We buy equipment for a national postal operator whose sorting centres move loaded tray stacks by hand and hoist.
We invite tenders for six-axis industrial robot arms under a four-year framework.

1. Supply 300 arms a year, at about 35,000 euros each without the control cabinet.
2. Lift 150 kg, with 2,700 mm of reach from the turning axis to the wrist centre. The load's centre lies up to 200 mm ahead of the tool face and 150 mm to one side.
3. Serve places all round the foot, with no dead sector. The wrist must roll at least 300° either way.
4. Turn at 100°/s or more on the three main axes and 150°/s or more on the wrist axes, two shifts a day.
5. Repeat a position within ±0.2 mm.
6. Take tools with the hole pattern of ISO 9409-1-125-6-M10.
7. Stand on our floor frames. Measured from the turning axis, these have M24 bolts at (±300, ±372) and (±372, ±300) mm, and 20 mm pins at (340, 340) and (−340, −340) mm.
8. Run from a cabinet bought in a separate lot, with 380 V three-phase motor supply. All leads must unplug at the foot.
9. Work indoors at up to 45 °C, protected to IP54.
10. Hold the load in any position when power fails.
11. For transport, fit a space 2.1 m long, 1.2 m wide and 1.8 m high, and weigh at most 1,400 kg. Our trucks have forks of 150 × 60 mm, fixed at 1,040 mm centres.
12. Our fitters must be able to renew any lead with the arm bolted down. Screws, keys and circlips must follow ISO or DIN, so that we can tender for spares.

---

**What the load asks of each joint**

1. The worst case is the arm stretched nearly level with the load's centre at its limit. About the elbow, the payload asks 150 × 9.81 × 1.64 m = 2.4 kN m. Forearm and wrist add an estimated 1.2. About the shoulder, weight and payload ask an estimated 8.4 to 9 kN m, depending on where the load's centre lies. About axes 4 and 5 the lever is at most 0.44 m, so the payload asks 0.65 kN m, and the wrist's own weight an estimated 0.1 at most.

**Reaching far and still folding small**

2. The shoulder stands 350 mm forward of axis 1 and 675 mm up. The link is 1,155 mm long and the forearm 1,200 mm, which add up to 2,705 mm. Axis 2 stops 5° above level, where a link of 1,150 mm would miss the reach by 4 mm. With the link upright, the elbow housing would reach 675 + 1,155 + 160 = 1,990 mm, over the 1.8 m limit. Axis 2 therefore leans back to −50°. Folded at −49°, the arm is 1,611 mm high.

3. The link stands beside the forearm. In one plane, two beams about 250 mm wide at the folded angle of 41° would overlap for some 0.3 m from the elbow.

**Holding up the shoulder**

4. Motor 2 gives 36 N m × 201 = 7.2 kN m, and the joint is rated at 6. Neither holds 9 kN m. A larger motor and reducer would, but at more cost and mass. A gas-loaded cylinder takes part of the weight instead. Its 50 mm bore and 25 mm rod leave 1,473 mm²; at 147 bar they pull 21.6 kN on an arm of 181 mm, or 3.9 kN m. At full reach that leaves at most 5.1 for the drive. With link and forearm both stretched out backwards, it is an estimated 5.4.

5. Two 0.75 l accumulators hold the nitrogen. A fast move at 45 °C is estimated to peak at 200 bar, and a burst plug opens at 280. There the barrel's wall sees 28 × 25 / 7.5 = 93 MPa, about a quarter of S355's yield point of 355.

**Turning past a full circle**

6. A fixed stop cannot allow a full turn. A lug on the turning ring swings a lever between two sleeved posts, so axis 1 has ±185°.

7. Motor 1 stands 140 mm beside the axis and drives a hollow reducer through spur gears. A coaxial motor would block the way for the leads. Fifteen leads rise through a tube of 68 mm bore. From the foot's seal to the clamp above the tube, 1.55 m of loose cable takes the twist: 185° / 1.55 m = 119° a metre, against the 180° that the cable allows.

**Driving a slim wrist**

8. Motors 4 and 5 sit behind the elbow and drive through tubes 31.7 mm across. Placed near the wrist, their 19 kg would use up axis 3's margin of 0.2 kN m. For the same reason the forearm is aluminium.

9. Motor 6 sits inside the forearm. On the moving wrist, its leads would have to follow axis 4 through ±350°. Its shaft runs inside the tube of axis 5. Mitre gears and a row of spur gears in the wrist's cheek carry the drive round axis 5.

10. Motor 3 drives through a shaft with an 18 mm neck, which clears the connecting shaft of axis 4 by 18 mm. At the full 52 mm of its hub, 1 mm would remain.

11. The price decides the spur teeth: hobbed and hardened, but not ground. Their 0.22 mm of backlash lies before the reducer. On axis 1 it gives 0.22 / 107.5 / 51 × 2,700 = 0.11 mm at the wrist centre. After the reducer it would give 5.5 mm.

**Torque, holding and speed**

Torques are in kN m.

| Axis | Load | Joint rated | Reducer rated | Motor × ratio | Brake × ratio | °/s (motor rpm) |
|---|---|---|---|---|---|---|
| 1 | acceleration | 4.2 | 4.9 | 5.1 | 6.7 | 126 (3,540) |
| 2 | 5.4 | 6.0 | 7.0 | 7.2 | 12.1 | 115 (3,850) |
| 3 | 3.6 | 3.8 | 3.9 | 4.8 | 8.0 | 112 (3,750) |
| 4 | 0.75 | 0.85 | 1.0 | 1.0 | 1.6 | 179 (4,030) |
| 5 | 0.75 | 0.83 | 0.85 | 1.1 | 1.8 | 172 (4,210) |
| 6 | 0.22 | 0.60 | 0.60 | 0.71 | 1.2 | 219 (3,690) |

The motors reach 4,500 rpm. Brake 2 holds the arm even with the cylinder empty. Each reducer's own main bearing carries its joint, helped on axis 5 by a ball bearing opposite; its tilting load is still to be confirmed with the supplier. At its waist the link sees about 14 kN m / 980 cm³ = 14 MPa at peak torque, so stiffness and castable walls set its size.

**Making**

- Ductile iron, sand-cast and milled: base, toothed ring, column, link arm, wrist housing, swing frame. At 300 a year patterns pay, and cored boxes avoid welding up many plates. The shapes need draft, core openings and stock on the seats.
- Aluminium A356, sand-cast: forearm, with 12 mm walls, and front section.
- 16MnCr5, turned, hobbed and case-hardened: spur gears and wrist input shafts. The hob needs room to run out.
- Turned steel: shafts, pins, sleeve, cartridges, posts, guide tube, tool flange. Where a bearing sits on a shaft or pin, the seat is ground.
- Laser-cut: pocket plates, lever, tray, keepers, flat covers, NBR gaskets.
- Milled: motor 6 bracket and cheek cover in 6061; cylinder eyes and head in S355.
- Sawn: fork hoops, barrel, tubes and rod. Hoops are welded to their plates, and the barrel to its end and head.
- Bought: motors with brakes and encoders in two frame sizes, cycloidal reducers, bearings, mitre gears, seals, accumulators, buffers, connectors and screws.

**Leads and service**

- Two sockets sit on a plate at the foot. Behind it, each lead has a slack loop, and a split seal grips the bundle.
- Beside the plate, a single-pole earth connector that only a tool unlocks takes the cabinet's bonding lead. A screw would not unplug, and on top of the box the turning harness could strike it.
- With plate and seal removed, a hand reaches the loop in the foot through a 100 mm hole.
- Saddles grip the harness inside the link, each beside a hand hole.
- Fourteen plugs serve to fill, level and drain the gear rooms.

**Assembly**

1. Clamp reducer 1 under the column with the ring, and bolt it to the base over the guide tube.
2. Fit tray, connector plate, stop and fork pockets, then motor 1.
3. Hang the link arm with reducer 2, then fit motor 2.
4. Add the forearm with reducer 3, then motor 3.
5. Screw ten studs into the forearm with thread lock, slide the bench-built wrist over them and tighten its nuts. Slide in motors 4 and 5, whose splines find the wrist's shafts.
6. Build up the swing frame, its gears, reducer 6 and flange.
7. Pin and charge the cylinder, pull in the harness, grease, and zero each axis with a pin gauge.

**Check against the brief**

1. Price: not costed. Unground gears, two motor frames and castings serve it, but quotes must be summed against 35,000 euros. Supply of 300 a year: open until the suppliers confirm it.
2. Payload: not shown yet, and to be tested. On estimated weights the torques leave only 0.2 kN m to spare on axis 3 and about 0.1 on axes 4 and 5, and the main bearings' tilting load is unconfirmed. Both weights and bearings must be settled before release. Reach: met on nominal sizes. Axis 2 stops 5° above level, so the wrist centre gets to 350 + 1,155 × cos 5° + 1,200.7 = 2,701.3 mm. The link's general tolerance of ±1.2 mm would leave only 0.1 mm for all other parts, so its length must be held closer.
3. All-round service: met, 370°. Wrist roll: met, ±350°.
4. Speed: the gearing gives 112°/s against 100 and 172°/s against 150 at the slowest axes, but the torque of all six motors at top speed must be read from their curves. Two-shift heating and life: not shown, and to be tested. At full reach and speed, axis 2 takes 5.1 × 2.0 rad/s = 10 kW from a 7.5 kW motor, and axis 3 takes 3.6 × 1.95 = 7 kW from one of 5.5 kW, so such moves must be short. How short is open: we must ask the buyer for the working cycle, and work out motor heating at 45 °C and reducer life from it.
5. Repeatability: to be tested, once the reducers' lost motion has been added to the gears' backlash.
6. Tool pattern: met, six M10 holes on a 125 mm circle. The rim is 142 mm across, slimmer than the standard's 160.
7. Floor frame: met, eight 26 mm bolt holes and two 20 mm pin holes at the places given.
8. Supply: met, all six motors are for 380 V. Unplugging: met by the two sockets and the earth connector, the cabinet's bonding lead included.
9. IP54 and 45 °C: to be tested.
10. Holding without power: met on every axis. The brakes hold at least twice the loads in the table, and brake 2 holds 12.1 kN m against 9 with the cylinder empty.
11. Transport: met, 1,871 × 990 × 1,611 mm and an estimated 1,235 kg. Fork openings are 188 × 88 mm, at 1,040 mm centres.
12. Lead renewal: provided for, to be tried on the first arm. Standard screws, keys and circlips: met but for the rod eye's M16 × 42 stud, which must become 40 mm long to be a listed DIN 976 size. Screws through the wrist would have to be M8 × 190, a length that ISO 4762 does not list, so ten M8 × 200 studs to DIN 976 with ISO 4032 nuts hold it. The nuts' centres stand 107 − 97 = 10 mm from the case of reducer 4, which leaves room for a socket 18 mm across.

The end stops bear the drives' peak torque, at 185 MPa in axis 1's steel posts and under 100 in the cast abutments, but not a run at full speed and load. A stop that has been struck is renewed. That kept them small, but one that breaks lets the arm and its load run on into whoever stands there. The stops of axes 1 to 3 must be enlarged to catch the arm at full speed and load, by a sum of its energy and then a test; this will add weight, and must not take range from axis 2, which the reach needs.

The model that follows still has the small stops. I will not release it until they are changed.

design.py (build123d, millimetres) builds the pieces and their assembly, and ends with product, the parts list, where each made piece names the folder of its shop programs. Its other words: bodies: what moves as one, the first standing still; joins: how the copies of a body hold; joints: a tree, each at 0 in the pose drawn; stops: copies that meet at the end of a range; loops: pins that close a linkage; couples: gears, screws, belts and cables; followers: pushed along until they touch; springs: their two ends; cables: drawn only; order: each copy with the way it comes from, and how far; show: about six seconds of the product at work; stands: false if it is held, hung or bolted down; mounted: what a wall, door or bench holds; pushed: stays until it is moved on; yearly: how many are made in a year; spec: the ratings, loads, sizes and flows of such a product; drives: what moves each axis; tools: tool points with their payload; tolerances: datums, sizes and fits that matter, by piece. Part 1 of 5:

FILE: design.py
"""Six-axis industrial arm: 150 kg at 2,700 mm, folded for transport, with its fork pockets on."""

import functools
import math
from bisect import bisect
from itertools import accumulate
from typing import NamedTuple

from build123d import *


# ---------------------------------------------------------------- axes

SHOULDER_X, SHOULDER_Z = 350, 675
LINK_LENGTH = 1155
FOREARM_LENGTH, FOREARM_DROP = 1200, 41
FLANGE_X = 215
# Per axis: range, angle as drawn, degrees a second
RANGE = {1: (-185, 185), 2: (-50, 85), 3: (-65, 210), 4: (-350, 350), 5: (-125, 125), 6: (-350, 350)}
POSE = {1: 90, 2: -49, 3: -49, 4: 90, 5: 0, 6: 0}
SPEED = {1: 126, 2: 115, 3: 112, 4: 179, 5: 172, 6: 219}

# ---------------------------------------------------------------- shop standards

DRAFT = 1.5
LEAD_IN = 0.5
PITCH = {3: 0.5, 4: 0.7, 5: 0.8, 6: 1, 8: 1.25, 10: 1.5, 12: 1.75, 16: 2, 20: 2.5}
TAP_DRILL = {3: 2.5, 4: 3.3, 5: 4.2, 6: 5, 8: 6.8, 10: 8.5, 12: 10.2, 16: 14, 20: 17.5}
CLEARANCE = {3: 3.4, 4: 4.5, 5: 5.5, 6: 6.6, 8: 9, 10: 11, 12: 13.5, 16: 17.5, 20: 22, 24: 26}
HEAD = {3: 5.5, 4: 7, 5: 8.5, 6: 10, 8: 13, 10: 16, 12: 18, 16: 24, 20: 30}  # ISO 4762
HEX_KEY = {3: 2.5, 4: 3, 5: 4, 6: 5, 8: 6, 10: 8, 12: 10, 16: 14, 20: 17}
COUNTERBORE = {5: 10, 6: 11, 8: 15, 10: 18, 12: 20, 16: 26}
KEYS = {5: (5, 3, 2.3), 6: (6, 3.5, 2.8), 10: (8, 5, 3.3)}  # DIN 6885, by width: height, depth in the shaft, depth in the hub
SLIP, WIDE_SLIP = 0.04, 0.12  # come off a shaft that slides into its bore, and off a spigot over 170 across
PRESS, LIGHT_PRESS, PIN_PRESS = 0.03, 0.011, 0.05  # the interference of a bearing in its seat, of a small one or one on its shaft, and of a ground pin in a casting
GASKET_T, GASKET_SQUEEZED = 2, 1.7
GREASE_THREAD, GREASE_PITCH, GREASE_WAY = 10, 1, 8  # of the flush taper plugs, and the drilling behind them
ZERO_PIN, ZERO_DEPTH = 6, 10

X, Y, Z = Vector(1, 0, 0), Vector(0, 1, 0), Vector(0, 0, 1)
UP = (Align.CENTER, Align.CENTER, Align.MIN)
DOWN = (Align.CENTER, Align.CENTER, Align.MAX)


def polar(r, angle, about=(0, 0)):
    return about[0] + r * math.cos(math.radians(angle)), about[1] + r * math.sin(math.radians(angle))


def bolt_circle(d, count, start=0):
    return [polar(d / 2, start + 360 * k / count) for k in range(count)]


def four(x, y):
    return [(x, y), (-x, y), (-x, -y), (x, -y)]


def mirrored(half):
    """An outline from its half above the x axis."""
    return [*half, *[(x, -y, *corner) for x, y, *corner in reversed(half) if y]]


def facing(way, x=0, y=0, z=0):
    """The plane through a point that looks along an axis."""
    return Plane((x, y, z), x_dir=Y if way.X else X, z_dir=way)


def radial(on, r, angle, height):
    """The plane that looks outward from the normal of another, at a radius, an angle and a height."""
    return Plane(on.location * Rot(0, 0, angle) * facing(X, r, 0, height).location)


def sector(inner, outer, start, end, corner, about=(0, 0)):
    """Four corners between two radii and two angles."""
    return [(*polar(r, angle, about), f"R{corner}") for r, angle in ((inner, start), (outer, start), (outer, end), (inner, end))]


def outline(points):
    """A flat face through points (x, y); a corner (x, y, "R5") is rounded and (x, y, "C1") chamfered."""
    if sum(a[0] * b[1] - a[1] * b[0] for a, b in zip(points, [*points[1:], points[0]])) < 0:
        points = points[::-1]
    spots = [Vector(*p[:2]) for p in points]
    corners = []
    for k, (point, here) in enumerate(zip(points, spots)):
        if len(point) == 2:
            corners.append([here])
            continue
        back, ahead = (spots[k - 1] - here).normalized(), (spots[(k + 1) % len(spots)] - here).normalized()
        size, half = float(point[2][1:]), math.radians(back.get_angle(ahead)) / 2
        if point[2][0] == "C":
            corners.append([here + back * size, here + ahead * size])
        else:
            run, crown = size / math.tan(half), size / math.sin(half) - size
            corners.append([here + back * run, here + (back + ahead).normalized() * crown, here + ahead * run])
    edges = []
    for corner, following in zip(corners, corners[1:] + corners[:1]):
        if len(corner) > 1:
            edges.append(Edge.make_three_point_arc(*corner) if len(corner) == 3 else Edge.make_line(*corner))
        if (corner[-1] - following[0]).length > 1e-6:
            edges.append(Edge.make_line(corner[-1], following[0]))
    return Face(Wire(edges))


def band(circles):
    """A flat face inside a band laid anticlockwise round circles (x, y, radius); it passes inside those of negative radius."""
    spans = []
    for (x0, y0, r0), (x1, y1, r1) in zip(circles, [*circles[1:], circles[0]]):
        heading = math.degrees(math.atan2(y1 - y0, x1 - x0) - math.asin((r1 - r0) / math.hypot(x1 - x0, y1 - y0)))
        spans.append((polar(r0, heading - 90, (x0, y0)), polar(r1, heading - 90, (x1, y1)), heading))
    edges = []
    for (_, arrival, heading), (start, end, _) in zip([spans[-1], *spans], spans):
        edges += [Edge.make_tangent_arc(arrival, polar(1, heading), start), Edge.make_line(start, end)]
    return Face(Wire(edges))


def turned(profile, on=Plane.XY, mode=Mode.ADD):
    """Revolves a half section of (radius, height) points about the normal of a plane."""
    revolve(on.location * Plane.XZ.location * outline(profile), Axis(on.origin, on.z_dir), mode=mode)


def prism(shape, on, amount, taper=0, mode=Mode.ADD):
    """Extrudes a face, or the outline through a list of points, from a plane."""
    face = on.location * (shape if isinstance(shape, Face) else outline(shape))
    extrude(face if amount > 0 else -face, abs(amount), taper=taper, mode=mode)


class Holes(NamedTuple):
    """Like holes in one face, whose normal points out of the metal."""

    face: Plane
    spots: list
    d: float
    depth: float
    kind: str = "drilled"  # or blind, reamed, reamed blind, tapped, tapped through
    sink: tuple = (0, 0)  # counterbore: diameter, depth
    pitch: float = 0
    cone: float = 0  # countersink: diameter

    @property
    def core(self):
        """Diameter and depth of the drilling under a thread."""
        d = TAP_DRILL[self.d] if self.pitch == PITCH.get(self.d) else round(self.d - self.pitch, 1)
        return d, self.depth + (3 * self.pitch if self.kind == "tapped" else 0)

    def seats(self):
        """Where the screw heads bear."""
        return [self.face.location * Pos(x, y, -self.sink[1]) for x, y in self.spots]

    def threads(self):
        return [{"male": False, "d": self.d, "pitch": self.pitch, "from": tuple(s.position), "to": tuple((s * Pos(0, 0, -self.depth)).position)} for s in self.seats()]


def tapped(face, spots, size, depth, pitch=None, through=False):
    return Holes(face, spots, size, depth, "tapped through" if through else "tapped", pitch=pitch or PITCH[size])


def clear(face, spots, size, depth, sunk=0):
    return Holes(face, spots, CLEARANCE[size], depth, sink=(COUNTERBORE[size], sunk) if sunk else (0, 0))


class Port(NamedTuple):
    """A grease port: the drilling to a gear room, and the thread of its plug. Each room has two, one to fill it and one to let the old grease and the air out."""

    way: Holes
    thread: Holes

    @property
    def plug(self):
        return self.thread.face.offset(-1.5).location


def port(face, depth, kind="drilled"):
    """A thin wall is tapped through."""
    thin = depth < 20
    return Port(Holes(face, [(0, 0)], GREASE_WAY, depth, kind), tapped(face, [(0, 0)], GREASE_THREAD, depth if thin else 11, GREASE_PITCH, thin))


def zero_hole(*place):
    """Each axis has one on either side of its joint. The two line up in the transport pose, where a gauge with two pins goes into both and zeroes the axis."""
    return Holes(radial(*place), [(0, 0)], ZERO_PIN, ZERO_DEPTH, "reamed blind")


def drill(*sets):
    """Blind holes end in the drill's point."""
    cuts = []
    for holes in sets:
        steps = [step for step in (holes.sink, (holes.d, holes.depth), holes.core if holes.kind == "tapped" else (0, 0)) if step[1]]
        tops = [0, *(depth for _, depth in steps)]
        point = 0.3 * steps[-1][0] if holes.kind in ("tapped", "blind", "reamed blind") else 0
        with BuildPart(mode=Mode.PRIVATE) as hole:
            turned([(0, 0), *[(d / 2, -z) for (d, depth), top in zip(steps, tops) for z in (top, depth)], (0, -tops[-1] - point)])
            if holes.cone:
                turned([(0, 0), (holes.cone / 2, 0), (0, -holes.cone / 2)])
        cuts += [holes.face.location * Pos(x, y) * hole.part for x, y in holes.spots]
    add(cuts, mode=Mode.SUBTRACT)


class Seat(NamedTuple):
    """A stepped bore under a face, with a lead-in: steps are (diameter, depth from the face)."""

    face: Plane
    steps: list


def bore(*seats):
    for seat in seats:
        mouth = seat.steps[0][0] / 2
        profile, top = [(0, 0), (mouth + LEAD_IN, 0)], LEAD_IN
        for d, depth in seat.steps:
            profile += [(d / 2, -top), (d / 2, -depth)]
            top = depth
        turned([*profile, (0, -top)], seat.face, Mode.SUBTRACT)


def under(seat, *steps):
    """A smaller bore in a seat's floor, with a lead-in of its own."""
    return Seat(seat.face.offset(-seat.steps[-1][1]), list(steps))


def ring_groove(radius, floor, at, width):
    """The corners of a groove, in rising order."""
    return [(radius, at), (floor, at), (floor, at + width), (radius, at + width)]


class Keyway(NamedTuple):
    """A key in a shaft of diameter d along z, on its +x side, between two heights."""

    d: float
    width: float
    start: float
    end: float

    @property
    def floor(self):
        return self.d / 2 - KEYS[self.width][1]

    @property
    def place(self):
        return Plane((self.floor, 0, (self.start + self.end) / 2), x_dir=Z, z_dir=X).location


def key_seat(*keyways):
    for way in keyways:
        extrude(way.place * stadium(way.end - way.start, way.width), way.d, mode=Mode.SUBTRACT)


def key_slot(way):
    """The keyway of a hub."""
    with Locations((0, 0, way.start)):
        Box(way.d / 2 + KEYS[way.width][2], way.width, way.end - way.start, align=(Align.MIN, Align.CENTER, Align.MIN), mode=Mode.SUBTRACT)


class Spline(NamedTuple):
    """An involute spline, and the bore that is broached for it."""

    module: float
    teeth: int
    bore: float

    @property
    def tip(self):
        return tip_radius(self.module, self.teeth)


WRIST_SPLINE, ELBOW_SPLINE, SPLINE_PLAY = Spline(1, 17, 16.5), Spline(1.5, 20, 28.5), 0.04


def tip_radius(module, teeth):
    return module * (teeth + 2) / 2


def stadium(length, width):
    with BuildSketch() as sketch:
        SlotOverall(length, width)
    return sketch.face()


def rectangle(x, y, radius):
    return [(*corner, f"R{radius}") for corner in four(x / 2, y / 2)]


def station(x, z0, z1, half, n):
    """A closed curve across X, z0 to z1 high and 2 x half wide; n is 2 for an ellipse and 6 for nearly square. It leans in from y = 0 by the draft."""
    z, high, lean, edges = (z0 + z1) / 2, (z1 - z0) / 2, math.tan(math.radians(DRAFT)) * half * min(n - 2, 1), []
    turns = [k * math.pi / 400 for k in range(401)]
    rise = [abs(math.sin(t)) ** (2 / n) if 0 < k < 400 else 0 for k, t in enumerate(turns)]
    for side in (1, -1):
        fine = [Vector(x, side * half * r, z + (high - lean * r) * math.copysign(abs(math.cos(t)) ** (2 / n), math.cos(t))) for t, r in zip(turns, rise)]
        run = [0, *accumulate((b - a).length for a, b in zip(fine, fine[1:]))]
        spots = [(bisect(run, s := run[-1] * k / 12) - 1, s) for k in range(1, 12)]
        points = [fine[0], *(fine[i] + (fine[i + 1] - fine[i]) * ((s - run[i]) / (run[i + 1] - run[i])) for i, s in spots), fine[-1]]
        ways = [Vector(0, way * side * half, -lean).normalized() * (run[-1] / 12) for way in (1, -1)]
        edges.append(Edge.make_spline(points, ways, parameters=list(range(13)), scale=False))
    return Face(Wire(edges))


def sections(rows, count=14):
    """Sections at even steps through rows (x, z0, z1, half, n), on curves that never overshoot them."""
    rates = [[(v - u) / (b[0] - a[0]) for u, v in zip(a, b)] for a, b in zip(rows, rows[1:])]
    slopes = [rates[0], *([2 * p * q / (p + q) if p * q > 0 else 0 for p, q in zip(a, b)] for a, b in zip(rates, rates[1:])), rates[-1]]
    faces = []
    for i in range(count):
        x = rows[0][0] + (rows[-1][0] - rows[0][0]) * i / (count - 1)
        k = min(bisect([row[0] for row in rows], x), len(rows) - 1) - 1
        h = rows[k + 1][0] - rows[k][0]
        t = (x - rows[k][0]) / h
        faces.append(station(*((1 + 2 * t) * (1 - t) ** 2 * a + t * (1 - t) ** 2 * h * p + t * t * (3 - 2 * t) * b + t * t * (t - 1) * h * q for a, b, p, q in zip(rows[k], rows[k + 1], slopes[k], slopes[k + 1]))))
    return faces


def blend(radius, above=-math.inf):
    """Rounds the corners in which the last feature meets the casting, above a height."""
    fillet([e for e in edges(Select.NEW) if e.center().Z > above], radius)


def edges_at(part, way, level):
    """The edges that lie flat at one level along an axis."""
    return [e for e in part.edges() if all(abs((e @ t).dot(way) - level) < 0.01 for t in (0, 0.5, 1))]


# ---------------------------------------------------------------- bought units: motors and reducers


class Motor(NamedTuple):
    """A servomotor with brake and encoder: its flange lies on z = 0, its shaft points to -z."""

    side: float
    length: float
    across_corners: float
    spigot: float
    circle: float
    screw: int
    flange: float
    key: Keyway
    shaft: float
    plugs: float  # where the plugs stand along the case

    @property
    def spots(self):
        return bolt_circle(self.circle, 4, 45)

    @property
    def holes(self):
        return clear(facing(Z, z=self.flange), self.spots, self.screw, self.flange)


MAIN_MOTOR = Motor(180, 335, 232, 114.3, 200, 12, 20, Keyway(35, 10, -74, -42), 79, 312)  # 180 frame
WRIST_MOTOR = Motor(110, 272, 148, 95, 130, 8, 12, Keyway(19, 6, -37, -12), 40, 205)  # 110 frame
PLUG_D, PLUG_HEIGHT, PLUG_OFFSET = 26, 24, 20  # power and encoder plugs, side by side on the motor's +y side
MOTOR_SPIGOT, ENCODER_COVER = 3, 32
LIFTING_HOLE = tapped(facing(Y, y=MAIN_MOTOR.side / 2, z=150), [(0, 0)], 8, 16)  # for an eyebolt, on the plugs' side of a main motor
UNIT_GAP, BEARING_GAP = 0.2, 0.03  # between the parts of one unit


def motor_rotor_profile(m, gap=0):
    shaft, drum = m.key.d / 2 + gap, m.side * 0.28 + gap
    return [(0, -m.shaft), (shaft, -m.shaft, "C1"), (shaft, -MOTOR_SPIGOT - gap), (shaft + 3, -MOTOR_SPIGOT - gap), (shaft + 3, 35 - gap), (drum, 35 - gap), (drum, m.length * 0.6 + gap), (shaft, m.length * 0.6 + gap), (shaft, m.length - 30 + gap), (0, m.length - 30 + gap)]


@functools.cache
def motor_case(m):
    flute = HEAD[m.screw] / 2 + 4
    corner = m.spots[0][0] - flute
    with BuildPart() as case:
        with BuildSketch():
            Rectangle(m.side, m.side)
            Circle(m.across_corners / 2, mode=Mode.INTERSECT)
        extrude(amount=m.length)
        chamfer(faces().sort_by(Axis.Z)[-1].edges(), 3)
        # the corners are fluted for the screws, and cut deeper along the encoder's cover
        for start, depth in ((m.flange, corner), (m.length - ENCODER_COVER, corner - 6)):
            with BuildSketch(Plane.XY.offset(start)):
                with Locations(*four(depth + m.side / 2, depth + m.side / 2)):
                    RectangleRounded(m.side, m.side, flute)
            extrude(amount=m.length, mode=Mode.SUBTRACT)
        with BuildSketch(Plane.XY.offset(m.length - ENCODER_COVER)):  # the cover's seam
            Rectangle(m.side + 2, m.side + 2)
            Rectangle(m.side - 2, m.side - 2, mode=Mode.SUBTRACT)
        extrude(amount=1.5, mode=Mode.SUBTRACT)
        Cylinder(m.spigot / 2 - SLIP / 2, MOTOR_SPIGOT, align=DOWN)
        with Locations(facing(Y, y=m.side / 2, z=m.plugs)):
            with Locations((-PLUG_OFFSET, 0), (PLUG_OFFSET, 0)):
                Cylinder(PLUG_D / 2, PLUG_HEIGHT, align=UP)
        turned(motor_rotor_profile(m, UNIT_GAP), mode=Mode.SUBTRACT)
        drill(m.holes)
        if m is MAIN_MOTOR:
            drill(LIFTING_HOLE)
            with Locations(*[(x, y, m.length) for x, y in four(72, 38)]):  # the cover's screws
                add(cap_screw(6, 8))
    return case.part


MAIN_SHAFT_END = tapped(facing(-Z, z=-MAIN_MOTOR.shaft), [(0, 0)], 12, 28)


@functools.cache
def motor_rotor(m):
    with BuildPart() as rotor:
        turned(motor_rotor_profile(m))
        key_seat(m.key)
        if m is MAIN_MOTOR:
            drill(MAIN_SHAFT_END)
    return rotor.part


class Reducer(NamedTuple):
    """A cycloidal reducer with its main bearing and seals: the carrier's face lies on z = 0, the body runs to +z."""

    ratio: float
    length: float
    body: float
    case_from: float
    flange: tuple  # diameter, from, to
    carrier: float
    bore: float  # of the carrier, round the input
    case_spots: list
    case_screw: int
    carrier_spots: list
    carrier_screw: int
    shaft: list  # the input's half section
    key: Keyway = None
    grease_way: float = 0  # the radius and the angle at which it passes through the carrier
    grease_angle: float = 0


DRAW_SCREW_AT = 100  # the input of reducer 2 is keyed and screwed onto the motor's shaft, and floats endwise in the reducer
# Each reducer is drawn as its case, carrier and input; its discs, cranks, pins and bearings are left out
REDUCER = {
    1: Reducer(51, 103, 390, 16, (450, 75, 95), 330, 135, bolt_circle(428, 18, 10), 12, bolt_circle(280, 18), 16, [(45, 40), (73, 40), (73, 60), (67.3, 60), (67.3, 150), (49.98, 150), (49.98, 156, "C0.5"), (45, 156)], grease_way=120, grease_angle=150),
    2: Reducer(201, 120, 330, 12, (376, 45, 70), 310, 56, bolt_circle(354, 24, 7.5), 12, bolt_circle(270, 18), 16, [(17.5, -40, "C0.5"), (27.8, -40), (27.8, 119, "C1"), (10, 119), (10, DRAW_SCREW_AT), (6.75, DRAW_SCREW_AT), (6.75, 34), (17.5, 34)], Keyway(35, 10, -40, 34), 105),
    3: Reducer(201, 105, 262, 11, (310, 75, 97), 250, 36, bolt_circle(288, 18, 10), 12, bolt_circle(228, 36), 10, [(0, 25), (17.8, 25), (17.8, 45), (24, 45), (24, 65), (17.8, 65), (17.8, 100), (ELBOW_SPLINE.tip, 104), (ELBOW_SPLINE.tip, 148, "C3"), (0, 148)], grease_way=96),
    4: Reducer(45, 123, 194, 4, (232, 37, 49), 172, 52, [s for s in bolt_circle(214, 20) if abs(s[0]) > 1], 8, bolt_circle(150, 12, 15), 10, [(15, 20), (25.8, 20), (25.8, 50), (32, 50), (32, 70), (25.8, 70), (25.8, 127), (22.48, 127), (22.48, 147), (21.25, 147), (21.25, 148.85), (22.48, 148.85), (22.48, 152, "C0.5"), (15, 152)], Keyway(45, 6, 129, 145)),
    5: Reducer(49, 85, 168, 4, (198, 67.5, 79.5), 154, 46, bolt_circle(184, 24, 7.5), 8, [polar(70, side * 22.5 * k) for side in (1, -1) for k in range(1, 6)], 8, [(0, -3), (12.48, -3, "C0.5"), (12.48, 20), (22.8, 20), (22.8, 35), (29, 35), (29, 55), (22.8, 55), (22.8, 80), (0, 80)], Keyway(25, 5, -1, 17), 35),
    6: Reducer(101, 58, 130, 4, (170, 8, 44), 112, 30, [s for s in bolt_circle(150, 12, 15) if s[1] > -70], 8, bolt_circle(100, 12, 15), 8, [(0, 12), (14.8, 12), (14.8, 22), (21, 22), (21, 40), (14.8, 40), (14.8, 60), (7.48, 60), (7.48, 78.5, "C0.5"), (0, 78.5)], Keyway(15, 5, 61.5, 77.5)),
}
END_PLATE = {2: 5, 5: 5}  # where the input comes in through the carrier, the case has a plate over its far end
WHEEL_1_SPOTS = bolt_circle(117, 6)
REDUCER_1_INPUT_HOLES = tapped(facing(Z, z=150), WHEEL_1_SPOTS, 8, 18)


def pilot(d):
    return (d - (WIDE_SLIP if d > 170 else SLIP)) / 2


def case_holes(n):
    r = REDUCER[n]
    return clear(facing(-Z, z=r.flange[1]), r.case_spots, r.case_screw, r.flange[2] - r.flange[1], 9 if n == 6 else 0)


def carrier_holes(n):
    r = REDUCER[n]
    return tapped(facing(-Z), r.carrier_spots, r.carrier_screw, 2 * r.carrier_screw + 4)


def reducer_case(n):
    r = REDUCER[n]
    inner, body, (flange, low, high) = r.carrier / 2 + UNIT_GAP, pilot(r.body), r.flange
    middle = r.length / 2
    with BuildPart() as case:
        turned([(inner, r.case_from), (body, r.case_from, "C1"), (body, low), (flange / 2, low, "C1"), (flange / 2, high, "C1"), (body, high), (body, r.length, "C1"), (inner, r.length),
                (inner, middle + 8), (inner - 4, middle + 8), (inner - 4, middle - 8), (inner, middle - 8)])
        if n in END_PLATE:
            with BuildSketch(Plane.XY.offset(r.length)):
                Circle(inner + 1)
                with PolarLocations(r.carrier / 4, 6):
                    Circle(r.carrier / 12, mode=Mode.SUBTRACT)
                if n == 2:
                    Circle(r.bore / 2, mode=Mode.SUBTRACT)
            extrude(amount=UNIT_GAP - END_PLATE[n])
        drill(case_holes(n))
    return case.part


def reducer_carrier(n):
    r = REDUCER[n]
    outer, middle, gap = pilot(r.carrier), r.length / 2, 8 + UNIT_GAP
    collar = max(radius for radius, *_ in r.shaft)
    low, high = sorted(z for radius, z, *_ in r.shaft if radius == collar)
    hollow, end = 40.5 if n == 1 else r.bore / 2, r.length - END_PLATE.get(n, 0)
    race = [(r.bore / 2, high + UNIT_GAP), (collar + UNIT_GAP, high + UNIT_GAP), (collar + UNIT_GAP, low - UNIT_GAP), (hollow, low - UNIT_GAP)] if collar > r.bore / 2 else []
    with BuildPart() as carrier:
        turned([(hollow, 0), (outer, 0, "C0.5"), (outer, middle - gap), (outer - 4, middle - gap), (outer - 4, middle + gap), (outer, middle + gap), (outer, end), (r.bore / 2, end), *race])
        drill(carrier_holes(n))
        if r.grease_way:
            drill(Holes(facing(-Z), [polar(r.grease_way, r.grease_angle)], GREASE_WAY, end))
    return carrier.part


def reducer_input(n):
    r = REDUCER[n]
    with BuildPart() as shaft:
        turned(r.shaft)
        if n == 1:
            drill(REDUCER_1_INPUT_HOLES)
        elif n == 2:
            key_slot(r.key)
        elif n == 3:
            spur_teeth(*ELBOW_SPLINE[:2], r.shaft[-3][1], r.shaft[-1][1], SPLINE_PLAY)
        else:
            key_seat(r.key)
    return shaft.part


# ---------------------------------------------------------------- base

FOOT_HALF, FOOT_WAIST, FOOT_RELIEF, FOOT_TOP, PAD_TOP = 420, 356, 10, 34, 38
BASE_TOP, BASE_DECK = 245, 210
REDUCER_1_Z = 240
FOOT_QUARTER = [(FOOT_WAIST, 130, "R150"), (FOOT_HALF, 205, "R40"), (FOOT_HALF, FOOT_HALF, "R130"), (205, FOOT_HALF, "R40"), (130, FOOT_WAIST, "R150")]
FOOT_PAD = [(414, 222, "R10"), (414, 414, "R124"), (222, 414, "R10"), (222, 335, "R10"), (335, 222, "R10")]
BELL = [(0, 20), (348, 20), (348, FOOT_TOP - 1), (337, FOOT_TOP + 3, "R8"), (266, 198, "R45"), (186, 208, "R16"), (185, BASE_TOP), (0, BASE_TOP)]
BELL_ROOM = [(0, 0), (312, 0), (311, 55, "R30"), (255, 183, "R32"), (160, 194, "R8"), (158, BASE_DECK, "R5"), (0, BASE_DECK)]
# The connector box is cast on the far side of the bell, and holds a service loop of each lead. The harness leaves it through a split seal in the partition, its only grip in the base.
# With the plate and the seal out, a hand reaches the loop in the bell through the cored hole, and a lead is changed while the robot stands bolted down
BOX_WIDTH, BOX_FROM, BOX_TO, BOX_TOP, BOX_WALL, BOX_DRAFT = 300, 243, 520, 250, 14, 2
BOX_FLOOR, BOX_DECK, BOX_PARTITION = 16, 40, 24
BOX_FACE, BOX_PAD = facing(Y, y=BOX_TO, z=(FOOT_RELIEF + BOX_TOP) / 2), 260
BOX_WINDOW, BOX_SPOTS = (150, 150), [*four(88, 88), (0, 88), (0, -88)]
BUNDLE_Z, ENTRY_D, ENTRY_LENGTH, ENTRY_SQUEEZE = 115, 100, 34, 3
BOX_ENTRY = Holes(facing(Y, y=BOX_FROM + ENTRY_LENGTH, z=BUNDLE_Z), [(0, 0)], ENTRY_D, ENTRY_LENGTH)
STOP_PIVOT, STOP_SWING = (0, 480), 22.1  # the lever meets a buffer 1.5 degrees past either end of axis 1's range
STOP_LEVER, STOP_T, STOP_PIN, STOP_SHOULDER = [(0, 0, 32), (0, -225, 12)], 24.5, 20, 25
STOP_BUFFER, STOP_POST_D, STOP_POST_AT = (36, 60, 24), 32, 165  # the sleeve's bore, diameter and height; the post in the base, and its place along the lever, behind the lug's blow
STOP_FLANK = STOP_SWING - math.degrees(math.asin((STOP_LEVER[0][2] - STOP_LEVER[1][2]) / -STOP_LEVER[1][1]))
STOP_REST = polar(STOP_POST_AT, STOP_FLANK - 90, polar(STOP_LEVER[0][2] + STOP_BUFFER[1] / 2, STOP_FLANK, STOP_PIVOT))
STOP_BUFFERS = [(side * STOP_REST[0], STOP_REST[1]) for side in (-1, 1)]
POCKET_SPOTS = four(372, 248)
BASE_SEAT = Seat(facing(Z, z=BASE_TOP), [(REDUCER[1].carrier, BASE_TOP - REDUCER_1_Z), (90, 11), (80, BASE_TOP - BASE_DECK)])
BASE_CARRIER_HOLES = clear(facing(-Z, z=BASE_DECK), REDUCER[1].carrier_spots, 16, REDUCER_1_Z - BASE_DECK, 2)
FLOOR_HOLES = clear(facing(Z, z=PAD_TOP), four(300, 372) + four(372, 300), 24, PAD_TOP)  # for M24 floor bolts
FLOOR_PINS = Holes(facing(Z, z=PAD_TOP), four(340, 340)[::2], 20, PAD_TOP, "reamed")
BASE_POCKET_HOLES = tapped(facing(Z, z=PAD_TOP), POCKET_SPOTS, 20, PAD_TOP, through=True)
BOX_HOLES = tapped(BOX_FACE, BOX_SPOTS, 6, 16)
STOP_PIVOT_HOLE = tapped(facing(Z, z=BOX_TOP), [STOP_PIVOT], 16, 26)
STOP_POST_SEATS = [Seat(facing(Z, *spot, BOX_TOP), [(STOP_POST_D, BOX_DECK)]) for spot in STOP_BUFFERS]
BASE_BOND_HOLE = tapped(BOX_FACE, [(115, 0)], 8, 16)  # beside the connector plate, for the socket of the cabinet's bonding lead
BASE_EARTH_HOLE, EARTH_BOSS = tapped(facing(Y, -52, 284, 180), [(0, 0)], 8, 16), [(0, -20), (15, -20), (13, 0, "R2"), (0, 0)]  # inside the box
# Reducer 1 drains at its lowest point, through its carrier and the base's neck
DRAIN_Z, NECK_R = 228, 186
BASE_PORT = port(radial(Plane.XY, NECK_R, REDUCER[1].grease_angle, DRAIN_Z), NECK_R - REDUCER[1].grease_way, "blind")
BASE_DRAIN = Holes(facing(Z, z=REDUCER_1_Z), [polar(REDUCER[1].grease_way, REDUCER[1].grease_angle)], GREASE_WAY, REDUCER_1_Z - DRAIN_Z + 2, "blind")
TRAY_D, TRAY_T, TRAY_DRAIN = 690, 2, 20  # shuts the bell from below; the harness's loop lies on it
BASE_TRAY_HOLES = tapped(facing(-Z, z=FOOT_RELIEF), bolt_circle(664, 6), 6, 12)
ZERO_ANGLE = {1: 180, 2: 46, 3: 120, 4: 18, 5: 135, 6: 60}  # where the two zero holes of each axis lie
BASE_ZERO = zero_hole(Plane.XY, NECK_R, ZERO_ANGLE[1], 228)


def quarters(points):
    """The points, turned into each of the four quadrants."""
    return [[(*tuple(Vector(x, y).rotate(Axis.Z, 90 * k))[:2], *corner) for x, y, *corner in points] for k in range(4)]


def box_block(mode=Mode.ADD):
    prism(rectangle(BOX_WIDTH, BOX_TO - BOX_FROM, 14), facing(Z, y=(BOX_FROM + BOX_TO) / 2, z=FOOT_RELIEF), BOX_TOP - FOOT_RELIEF, BOX_DRAFT, mode)


@functools.cache
def base_body():
    with BuildPart() as body:
        prism(sum(quarters(FOOT_QUARTER), []), Plane.XY.offset(FOOT_RELIEF), FOOT_TOP - FOOT_RELIEF, DRAFT)
        fillet(edges_at(body, Z, FOOT_TOP), 4)
        for pad in quarters(FOOT_PAD):
            prism(pad, Plane.XY.offset(FOOT_RELIEF), -FOOT_RELIEF, DRAFT)
            prism(pad, Plane.XY.offset(FOOT_TOP - 1), PAD_TOP - FOOT_TOP + 1, DRAFT)
        turned(BELL)
        box_block()
        blend(6, PAD_TOP)
        prism(four(BOX_PAD / 2, (BOX_TOP - FOOT_RELIEF) / 2), BOX_FACE, -12)
    return body.part


@functools.cache
def base_rooms():
    """The bell, which is open below, and the box."""
    near, far = BOX_FROM + BOX_PARTITION, BOX_TO - BOX_PARTITION
    with BuildPart() as bell:
        turned(BELL_ROOM)
        box_block(Mode.SUBTRACT)
    with BuildPart() as box:
        prism(rectangle(BOX_WIDTH - 2 * BOX_WALL, far - near, 14), facing(Z, y=(near + far) / 2, z=FOOT_RELIEF + BOX_FLOOR), BOX_TOP - BOX_DECK - FOOT_RELIEF - BOX_FLOOR, BOX_DRAFT)
        fillet(edges_at(box, Z, BOX_TOP - BOX_DECK) + edges_at(box, Z, FOOT_RELIEF + BOX_FLOOR), 4)
        turned(EARTH_BOSS, BASE_EARTH_HOLE.face, Mode.SUBTRACT)
        prism(rectangle(*BOX_WINDOW, 15), BOX_FACE.offset(20), -60)
    return bell.part, box.part


def make_base():
    with BuildPart() as base:
        add(base_body())
        add(base_rooms(), mode=Mode.SUBTRACT)
        bore(BASE_SEAT, *STOP_POST_SEATS)
        drill(BASE_CARRIER_HOLES, FLOOR_HOLES, FLOOR_PINS, BASE_POCKET_HOLES, BOX_HOLES, BOX_ENTRY, STOP_PIVOT_HOLE, BASE_BOND_HOLE, BASE_EARTH_HOLE, BASE_TRAY_HOLES, BASE_ZERO)
        drill(BASE_DRAIN, *BASE_PORT)
    return base.part


TRAY_HOLES = clear(facing(Z, z=TRAY_T), BASE_TRAY_HOLES.spots, 6, TRAY_T)


def make_harness_tray():
    with BuildPart() as tray:
        Cylinder(TRAY_D / 2, TRAY_T, align=UP)
        drill(TRAY_HOLES, Holes(TRAY_HOLES.face, [(0, 0)], TRAY_DRAIN, TRAY_T))
    return tray.part


# Fork pockets: two hoops of hollow section, welded to a plate that reaches over two pads of the foot
POCKET_X, POCKET_SIZE, POCKET_WALL, POCKET_CORNER, POCKET_LENGTH, POCKET_Y = 520, (220, 120), 16, 24, 70, 165
POCKET_PLATE_T = 20  # its ears bear the robot's weight twice over at 160 MPa
POCKET_PLATE = mirrored([(638, 212, "R10"), (440, 212, "R20"), (412, 274, "R15"), (346, 274, "R10"), (346, 205, "R15"), (395, 150, "R20")])
POCKET_PLATE_HOLES = clear(facing(Z, z=POCKET_PLATE_T), [s for s in POCKET_SPOTS if s[0] > 0], 20, POCKET_PLATE_T)


@functools.cache
def make_fork_pocket():
    with BuildPart() as pocket:
        with BuildSketch(Plane.XZ):
            RectangleRounded(*POCKET_SIZE, POCKET_CORNER)
            offset(amount=-POCKET_WALL, mode=Mode.SUBTRACT)
        extrude(amount=POCKET_LENGTH / 2, both=True)
    return pocket.part


def make_pocket_plate():
    with BuildPart() as plate:
        prism(POCKET_PLATE, Plane.XY, POCKET_PLATE_T)
        drill(POCKET_PLATE_HOLES)
    return plate.part


# The toothed ring clamps reducer 1 under the column; its lug drives the trailing stop
COLUMN_Z = REDUCER_1_Z + REDUCER[1].flange[2]
RING_R, RING_BOTTOM, RING_TOP, RING_SCREW_Z = 235, 253, COLUMN_Z - 0.5, 296
RING_BORE, RING_SCALLOP = 394, 28
RING_FLOOR = REDUCER_1_Z + REDUCER[1].flange[1]
RING_LUG, RING_LUG_TOP = mirrored([(306, 25, "R8"), (215, 25)]), 283
RING_SEAT = Seat(facing(Z, z=RING_TOP), [(REDUCER[1].flange[0] + 0.2, RING_TOP - RING_FLOOR), (RING_BORE, RING_TOP - RING_BOTTOM)])
RING_HOLES = clear(facing(-Z, z=RING_SCREW_Z), REDUCER[1].case_spots, 12, RING_FLOOR - RING_SCREW_Z)


@functools.cache
def ring_body():
    with BuildPart() as body:
        turned([(0, RING_BOTTOM), (RING_R + 1, RING_BOTTOM), (RING_R - 1, RING_TOP), (0, RING_TOP)])
        prism(RING_LUG, Plane.XY.offset(RING_BOTTOM), RING_LUG_TOP - RING_BOTTOM, DRAFT)
    return body.part


def make_toothed_ring():
    with BuildPart() as ring:
        add(ring_body())
        with BuildSketch(Plane.XY.offset(RING_BOTTOM)):
            with PolarLocations(math.hypot(*RING_HOLES.spots[0]) + RING_SCALLOP, len(RING_HOLES.spots), 10):
                SlotCenterToCenter(2 * RING_SCALLOP, RING_SCALLOP)
        extrude(amount=RING_SCREW_Z - RING_BOTTOM, mode=Mode.SUBTRACT)
        bore(RING_SEAT)
        drill(RING_HOLES)
    return ring.part


# ---------------------------------------------------------------- rotating column

DECK_Z = 462
PINION_1, WHEEL_1, MODULE_1 = 26, 86, 2.5
MOTOR_1_ANGLE = 106
MOTOR_1_AT = polar(MODULE_1 * (PINION_1 + WHEEL_1) / 2, MOTOR_1_ANGLE)
DOME = [(0, COLUMN_Z), (240, COLUMN_Z), (240, 390, "R8"), (222, 394, "R12"), (140, DECK_Z - 10, "R40"), (68, DECK_Z - 5, "R4"), (64, DECK_Z), (0, DECK_Z)]
GEAR_ROOM = [(0, COLUMN_Z - 40), (188, COLUMN_Z - 40), (188, 388, "R15"), (128, 430, "R20"), (0, 430)]
PINION_ROOM = [(0, 360), (46, 360), (46, 429, "R8"), (0, 429)]
MOTOR_1_PAD = [(MOTOR_1_AT[0] + x, z, "R10") for x, z in ((-102, 372), (102, 372), (102, DECK_Z + 6), (-102, DECK_Z + 6))]  # its draft ends above the deck, so that the whole seat of motor 1 cleans up
MOTOR_1_PAD_FROM, MOTOR_1_PAD_TO = 30, 243
# The shoulder drum; depths are measured from the robot's middle plane toward the link arm
DRUM_R, DRUM_RIM, DRUM_BACK, SHOULDER_FACE, MOTOR_2_FACE = 217, 145, -85, 105, 60
SHOULDER = facing(-Y, SHOULDER_X, 0, SHOULDER_Z)
DRUM = [(0, DRUM_BACK), (DRUM_R, DRUM_BACK, "R8"), (DRUM_R + 3, 0), (DRUM_R - 1, DRUM_RIM, "R5"), (196, DRUM_RIM, "R4"), (194, SHOULDER_FACE + 5, "R8"), (0, SHOULDER_FACE + 5)]
DRUM_CORE = [(0, -200), (208, -200), (208, 200), (0, 200)]
DRUM_ROOM = [(0, DRUM_BACK - 40), (203, DRUM_BACK - 40), (198, 78, "R25"), (121, 78), (119, MOTOR_2_FACE), (0, MOTOR_2_FACE)]
THROAT = [(120, 400), (238, 350, "R20"), (455, 486), (350, 620), (150, 600), (135, 470, "R40")]
THROAT_POCKET = [(150, 470, "R12"), (246, 384, "R16"), (352, 446, "R6"), (250, 470), (160, 540, "R6")]
THROAT_ROOM = THROAT_POCKET
THROAT_BACK, THROAT_LAP, THROAT_EDGE = DRUM_BACK + 10, 20, 8  # the throat's far half has rounded edges and laps into the near one
THROAT_BLEND, TAIL_BLEND = 12, 15  # lead the torque of axis 1 and the counterbalance's pull into the dome
PIVOT = (-447, 603)  # of the counterbalance
BALANCER_Y, EYE_WIDTH, PIN_D, EYE_GAP = -310, 40, 50, 1
TAIL_FROM, TAIL_TO = 88, 142
TAIL = [(-447, 598, 70), (-262, 462, 100), (-190, 385, 28), (180, 480, 40), (300, 790, 70)]
TAIL_WINDOW = [(-300, 612, 50), (-262, 560, 88), (70, 515, 45), (100, 745, 35)]
PIVOT_FACE = -BALANCER_Y - EYE_WIDTH / 2 - EYE_GAP
PIVOT_BOSS = [(0, TAIL_FROM + 5), (60, TAIL_FROM + 5), (58, TAIL_TO + 10, "R30"), (47, PIVOT_FACE), (0, PIVOT_FACE)]
PIVOT_ROOM = [(0, TAIL_FROM - 30), (36, TAIL_FROM - 30), (32, PIVOT_FACE - 90), (0, PIVOT_FACE - 90)]
TAIL_LUG = [(-458, 650), (-420, 650), (-422, 697, "R4"), (-456, 697, "R4")]
# Axes 2 and 3 each run a lug of the link arm onto one of two buffers, 1.5 degrees past their ranges. Cast abutments back the buffers, and bear the drives' peak torque at under 100 MPa
BUFFER_D, BUFFER_LENGTH, BUFFER_STUD = 40, 30, (8, 16)
BUFFER_DEPTH, ABUTMENT_TOP, LUG_TIP, OVERRUN = 167.5, 186, 150, 1.5
HUB_LUG_ANGLE, HUB_LUG_HALF = -145, 8
BUFFER_2_R = 212
BUFFERS_2 = [(90 - end + HUB_LUG_ANGLE + side * (HUB_LUG_HALF + OVERRUN), side) for end, side in zip(RANGE[2], (1, -1))]  # the angle of each face, and the side that its abutment lies on


def behind(r, angle, side, points):
    """Points (outward, backward) from the middle of a buffer's face."""
    return [(*polar(back, angle + 90 * side, polar(r + out, angle)), "R4") for out, back in points]


def buffer_hole(axis, r, angle, side):
    """Square to the abutment's drafted face."""
    foot = Pos(r, side * (BUFFER_LENGTH - (ABUTMENT_TOP - BUFFER_DEPTH) * math.tan(math.radians(DRAFT))), BUFFER_DEPTH)
    return tapped(Plane(axis.location * Rot(0, 0, angle) * foot * Rot(side * (90 - DRAFT), 0, 0)), [(0, 0)], BUFFER_STUD[0], BUFFER_STUD[1] + 2)


ABUTMENT_FACE = [(-22, BUFFER_LENGTH), (22, BUFFER_LENGTH)]
ABUTMENTS_2 = [behind(BUFFER_2_R, *buffer, [*ABUTMENT_FACE, (-5, 90), (-32, 80)]) for buffer in BUFFERS_2]
COLUMN_SEAT_1 = Seat(facing(-Z, z=COLUMN_Z), [(REDUCER[1].body, 9)])
COLUMN_SEAL_SEAT = Seat(facing(Z, z=DECK_Z), [(100, 10.5), (82, 32)])
COLUMN_MOTOR_1_SEAT = Seat(facing(Z, *MOTOR_1_AT, DECK_Z), [(MAIN_MOTOR.spigot, 5), (80, 35)])
COLUMN_SEAT_2 = Seat(SHOULDER.offset(SHOULDER_FACE + 5), [(REDUCER[2].carrier, 5)])
COLUMN_MOTOR_2_SEAT = Seat(facing(Y, SHOULDER_X, -MOTOR_2_FACE, SHOULDER_Z), [(MAIN_MOTOR.spigot, 4), (80, SHOULDER_FACE - MOTOR_2_FACE)])
COLUMN_PIVOT_SEAT = Seat(facing(-Y, PIVOT[0], -PIVOT_FACE, PIVOT[1]), [(PIN_D, 80), (44, 91)])
COLUMN_RING_HOLES = tapped(COLUMN_SEAT_1.face, REDUCER[1].case_spots, 12, 25)
COLUMN_MOTOR_1_HOLES = tapped(COLUMN_MOTOR_1_SEAT.face, MAIN_MOTOR.spots, 12, 23)
COLUMN_MOTOR_2_HOLES = tapped(COLUMN_MOTOR_2_SEAT.face, MAIN_MOTOR.spots, 12, 24)
COLUMN_CARRIER_HOLES = clear(facing(Y, SHOULDER_X, -78, SHOULDER_Z), REDUCER[2].carrier_spots, 16, SHOULDER_FACE - 78, 2)
COLUMN_BUFFER_HOLES = [buffer_hole(SHOULDER, BUFFER_2_R, *buffer) for buffer in BUFFERS_2]
GAUGE_PAD, GAUGE_PAD_AT = rectangle(32, 54, 5), Plane(SHOULDER.offset(DRUM_RIM + 3).location * Rot(0, 0, ZERO_ANGLE[2]) * Pos(213, 0))
GAUGE_CLAMP_HOLE = tapped(GAUGE_PAD_AT, [(-3, 14)], 8, 16)  # holds the gauge that zeroes axis 2
COLUMN_ZEROS = [zero_hole(Plane.XY, DOME[1][0], ZERO_ANGLE[1], 352), zero_hole(SHOULDER, 230, ZERO_ANGLE[2], 132)]
RIM_PAD, RIM_PAD_R, RIM_PAD_Z = rectangle(84, 30, 5), 244, 362
COLUMN_RIM_HOLES = [tapped(radial(Plane.XY, RIM_PAD_R, angle, RIM_PAD_Z), [(0, 0)], 6, 10) for angle in (-133, -118)]
COLUMN_CLAMP_HOLE, CLAMP_BOSS = tapped(facing(-X, 120, 0, 485), [(0, 0)], 10, 15), [(0, -26), (16, -26), (13, 0, "R2"), (0, 0)]
GREASE_LEVEL_1 = 415  # the spur pair of axis 1 runs in the grease
COLUMN_PORTS = [port(facing(Y, MOTOR_1_AT[0], MOTOR_1_PAD_TO, GREASE_LEVEL_1), 64), port(facing(Y, SHOULDER_X + REDUCER[2].grease_way, -MOTOR_2_FACE, SHOULDER_Z), SHOULDER_FACE - MOTOR_2_FACE)]  # the level plug of axis 1 and the drain of axis 2
CLIP_BOSS = [(0, -105), (22, -105), (18, 0), (0, 0)]
COLUMN_CLIP_HOLE = tapped(facing(-Y, 110, -228, 401), [(0, 0)], 8, 16)
COLUMN_EARTH_HOLE = tapped(facing(-Y, 110, -TAIL_TO, 800), [(0, 0)], 8, 16)
PLUG_SIZE, PLUG_PITCH = 20, 1.5
PLUG_BOSS = [(0, -25), (23, -25), (20, 0, "R3"), (0, 0)]
COLUMN_PLUG_HOLE = tapped(facing(Z, -142, -8, DECK_Z - 4), [(0, 0)], PLUG_SIZE, 50, PLUG_PITCH, through=True)._replace(sink=(28, 2))  # grease for axis 1


@functools.cache
def column_body():
    with BuildPart() as tail:
        prism(band(TAIL), Plane.XZ.offset(TAIL_FROM), TAIL_TO - TAIL_FROM, DRAFT)
        prism(band(TAIL_WINDOW), Plane.XZ.offset(TAIL_TO), TAIL_FROM - TAIL_TO, DRAFT, Mode.SUBTRACT)
        fillet(edges_at(tail, Y, -TAIL_TO), 8)
    with BuildPart() as far_throat:
        prism(THROAT, Plane.XZ, THROAT_LAP, DRAFT)
        prism(THROAT, Plane.XZ, THROAT_BACK, DRAFT)
        fillet(edges_at(far_throat, Y, -THROAT_BACK) + edges_at(far_throat, Y, -THROAT_LAP), THROAT_EDGE)
    with BuildPart() as pocket:
        prism(THROAT_POCKET, Plane.XZ.offset(TAIL_TO + 1), -75, 2 * DRAFT)
        turned(DRUM_CORE, SHOULDER)
        turned(DOME, mode=Mode.SUBTRACT)
    with BuildPart() as rim_pad:
        prism(RIM_PAD, facing(-Y, -142, -150, RIM_PAD_Z), 80, DRAFT)
        turned([(0, COLUMN_Z), (RIM_PAD_R, COLUMN_Z), (RIM_PAD_R, DECK_Z), (0, DECK_Z)], mode=Mode.INTERSECT)
    with BuildPart() as body:
        turned(DOME)
        add(tail.part)
        blend(TAIL_BLEND)
        add(far_throat.part)
        blend(THROAT_BLEND)
        turned(PIVOT_BOSS, facing(-Y, PIVOT[0], 0, PIVOT[1]))
        blend(6)
        prism(TAIL_LUG, Plane.XZ.offset(TAIL_FROM), 40, DRAFT)
        turned(CLIP_BOSS, COLUMN_CLIP_HOLE.face)
        turned([(0, -50), (24, -50), (20, 0, "R3"), (0, 0)], COLUMN_PLUG_HOLE.face)
        blend(10)
        prism(THROAT, Plane.XZ, TAIL_TO - 6, DRAFT)
        add(pocket.part, mode=Mode.SUBTRACT)
        turned(DRUM, SHOULDER)
        prism(MOTOR_1_PAD, Plane.XZ.offset(-MOTOR_1_PAD_FROM), MOTOR_1_PAD_FROM - MOTOR_1_PAD_TO, DRAFT)
        turned([(0, 0), (70, 0), (70, 10), (0, 10)], Plane.XY.offset(DECK_Z), Mode.SUBTRACT)
        prism(rectangle(230, 230, 10), COLUMN_MOTOR_1_SEAT.face, 10, mode=Mode.SUBTRACT)
        prism(GAUGE_PAD, GAUGE_PAD_AT, GAUGE_PAD_AT.origin.Y, -DRAFT)
        for abutment in ABUTMENTS_2:
            prism(abutment, SHOULDER.offset(ABUTMENT_TOP), -ABUTMENT_TOP, -DRAFT)
        turned(CLAMP_BOSS, COLUMN_CLAMP_HOLE.face)
        add(rim_pad.part)
    return body.part


@functools.cache
def column_rooms():
    """The gear room of axis 1; the bay of motor 2 with the hollow of the throat; the hollow of the pivot boss."""
    with BuildPart() as gears:
        turned(GEAR_ROOM)
        turned(PINION_ROOM, facing(Z, *MOTOR_1_AT))
    with BuildPart() as bay:
        prism(THROAT_ROOM, Plane.XZ.offset(DRUM_BACK - 40), 48 - DRUM_BACK + 40)
        turned(DRUM_ROOM, SHOULDER)
    with BuildPart() as pivot:
        turned(PIVOT_ROOM, facing(-Y, PIVOT[0], 0, PIVOT[1]))
    return gears.part, bay.part, pivot.part


def make_column():
    with BuildPart() as column:
        add(column_body())
        add(column_rooms(), mode=Mode.SUBTRACT)
        bore(COLUMN_SEAT_1, COLUMN_SEAL_SEAT, COLUMN_MOTOR_1_SEAT, COLUMN_SEAT_2, COLUMN_MOTOR_2_SEAT, COLUMN_PIVOT_SEAT)
        drill(COLUMN_RING_HOLES, COLUMN_MOTOR_1_HOLES, COLUMN_MOTOR_2_HOLES, COLUMN_CARRIER_HOLES, *COLUMN_BUFFER_HOLES, COLUMN_CLIP_HOLE, COLUMN_EARTH_HOLE, COLUMN_PLUG_HOLE, *COLUMN_RIM_HOLES)
        drill(GAUGE_CLAMP_HOLE, COLUMN_CLAMP_HOLE, *COLUMN_ZEROS, *COLUMN_PORTS[0], *COLUMN_PORTS[1])
    return column.part


# ---------------------------------------------------------------- link arm
# Drawn along x from the shoulder to the elbow; depths are measured from the robot's middle plane

LINK_INNER, LINK_PARTING, LINK_OUTER, LINK_WALL = 190, 245, 385, 15
HUB_FACE, HUB_R, HUB_DISC = SHOULDER_FACE + REDUCER[2].flange[2], 190, 160

ELBOW_FACE, ELBOW_R, ELBOW_FLOOR, ELBOW_RECESS = 239, 150, 266, 256
CRANK = polar(196, 81)  # the counterbalance's pin
WAIST_X, WAIST_HALF, FLANK_R = 770, 129, 3000
LINK_FLANKS = [(WAIST_X, -WAIST_HALF - FLANK_R, -FLANK_R), (LINK_LENGTH, 0, ELBOW_R), (WAIST_X, WAIST_HALF + FLANK_R, -FLANK_R)]
LINK_CORNER, LINK_HOLLOW, LINK_LOBE, LINK_ARCH = (74, -172, 28), (215, 380, -200), (20, 200, 62), (-85, -40, -178)
LINK_BEAM = [LINK_CORNER, *LINK_FLANKS, LINK_HOLLOW, LINK_LOBE, LINK_ARCH]
LINK_BACK = [(0, 0, HUB_R), LINK_CORNER, *LINK_FLANKS, (70, 130, 66)]
LINK_SIDE = [(-300, 0), (1400, 0), (1400, 296), (1120, 326, "R400"), (975, LINK_OUTER, "R120"), (-300, LINK_OUTER)]
LINK_FOOT = [(-1400, 0), (220, 0), (220, 250), (45, LINK_OUTER, "R110"), (-1400, LINK_OUTER)]  # the front corner rolls down to the hub
LINK_FOOT_ANGLE = -116
LINK_EDGE = 20
HUB = [(0, HUB_FACE), (HUB_R - 3, HUB_FACE), (HUB_R - 2, LINK_INNER + 20), (HUB_DISC + 6, LINK_PARTING - 2), (HUB_DISC, LINK_PARTING + 10, "R6"), (0, LINK_PARTING + 10)]
HUB_ROOM = [(0, 150), (204, 150), (200, LINK_PARTING + 10, "R10"), (0, LINK_PARTING + 10)]
LINK_ROOM = [(-110, -120, 10), (130, -140, 20), (WAIST_X, -WAIST_HALF - FLANK_R, -FLANK_R - LINK_WALL - 3), (985, -98, 20), (985, 98, 20), (WAIST_X, WAIST_HALF + FLANK_R, -FLANK_R - LINK_WALL - 3), (170, 135, 20), (-110, 20, 10)]  # leaves a floor under the rod's slot, which ties the crank's two cheeks
ROD_SLOT = [(-70, 115), (70, 125, "R20"), (200, 215), (200, 300), (-70, 300)]
ROD_SLOT_WIDTH = EYE_WIDTH + 6
ELBOW = facing(-Y, LINK_LENGTH)
ELBOW_ROOM = [(0, ELBOW_FLOOR), (ELBOW_RECESS / 2 - 1, ELBOW_FLOOR, "R3"), (ELBOW_RECESS / 2 + 2, LINK_OUTER + 20), (0, LINK_OUTER + 20)]
CABLE_WINDOW = rectangle(66, 76, 20)  # from the link's hollow into the elbow recess
HUB_LUG, HUB_LUG_ROOT = [sector(inner, 230, HUB_LUG_ANGLE - HUB_LUG_HALF, HUB_LUG_ANGLE + HUB_LUG_HALF, 4) for inner in (194, 176)]  # meets the shoulder buffers
ELBOW_LUG_ANGLES = (158, 189)
ELBOW_LUG = sector(188, 228, *ELBOW_LUG_ANGLES, 5, (LINK_LENGTH, 0))  # meets the elbow buffers
HAND_HOLE, HAND_HOLES_AT = rectangle(130, 90, 35), (285, 840)  # in the inner wall, by the two saddles
KEEPER_ANGLE, KEEPER_T = 131, 8
KEEPER = [(-16, 0, 24), (12, 0, 29), (50, 0, 17), (12, 0, 29)]
KEEPER_SPOTS = [(-11, 0), (11, 0), (42, 0)]
CRANK_FACE = Plane(facing(-Y, CRANK[0], -LINK_OUTER, CRANK[1]).location * Rot(0, 0, KEEPER_ANGLE))
LINK_SEAT_2 = Seat(facing(Y, y=-HUB_FACE), [(REDUCER[2].body, REDUCER[2].length - REDUCER[2].flange[2] + 3)])
LINK_SEAT_3 = Seat(facing(Y, LINK_LENGTH, -LINK_INNER), [(268, ELBOW_FACE - LINK_INNER - 5), (REDUCER[3].carrier, ELBOW_FACE - LINK_INNER)])
LINK_CAP_SEAT = Seat(ELBOW.offset(ELBOW_FLOOR), [(120, ELBOW_FLOOR - ELBOW_FACE)])
LINK_PIN_SEAT = Seat(CRANK_FACE.offset(-KEEPER_T), [(PIN_D, LINK_OUTER - KEEPER_T - LINK_PARTING)])
LINK_CASE_HOLES = tapped(LINK_SEAT_2.face, REDUCER[2].case_spots, 12, 24)
LINK_CARRIER_HOLES = clear(LINK_CAP_SEAT.face, REDUCER[3].carrier_spots, 10, ELBOW_FLOOR - ELBOW_FACE, 2)
LINK_KEEPER_HOLE = tapped(LINK_PIN_SEAT.face, KEEPER_SPOTS[2:], 10, 20)
SADDLES_AT, SADDLE_SPOTS = (212, 892), [(0, -15), (0, 15)]  # two saddles grip the harness inside the link
LINK_SADDLE_HOLES = clear(facing(-Y, y=-LINK_OUTER), [(x, z) for x in SADDLES_AT for _, z in SADDLE_SPOTS], 6, LINK_WALL, 7)
LINK_EARTH_HOLE = tapped(LINK_CAP_SEAT.face, [polar(97, 160)], 8, ELBOW_FLOOR - ELBOW_FACE, through=True)
LINK_PLUG_HOLE = tapped(facing(-Y, 38, -LINK_PARTING - 16, -66), [(0, 0)], PLUG_SIZE, 34, PLUG_PITCH, through=True)._replace(sink=(28, 2))
LINK_PORT = port(facing(-Y, LINK_LENGTH + REDUCER[3].grease_way, -ELBOW_FLOOR), ELBOW_FLOOR - ELBOW_FACE)  # fills reducer 3
LINK_TILT = 90 - POSE[2]
LINK_ZEROS = [zero_hole(facing(-Y), HUB_R + 1, ZERO_ANGLE[2] - LINK_TILT, 222), zero_hole(ELBOW, ELBOW_R, ZERO_ANGLE[3] - LINK_TILT, 215)]


def link_crown(inset=0):
    """Keeps what lies under the link's outer face, which slopes to the elbow and rolls down at the front corner."""
    prism([(x, depth - inset, *corner) for x, depth, *corner in LINK_SIDE], facing(-Z, z=400), 800, mode=Mode.INTERSECT)
    along, across = (Vector(*polar(1, LINK_FOOT_ANGLE + turn)).rotate(Axis.X, 90) for turn in (0, 90))
    prism([(x - inset / 2, depth - inset, *corner) for x, depth, *corner in LINK_FOOT], Plane(across * 1600, x_dir=along, z_dir=-across), 3200, mode=Mode.INTERSECT)
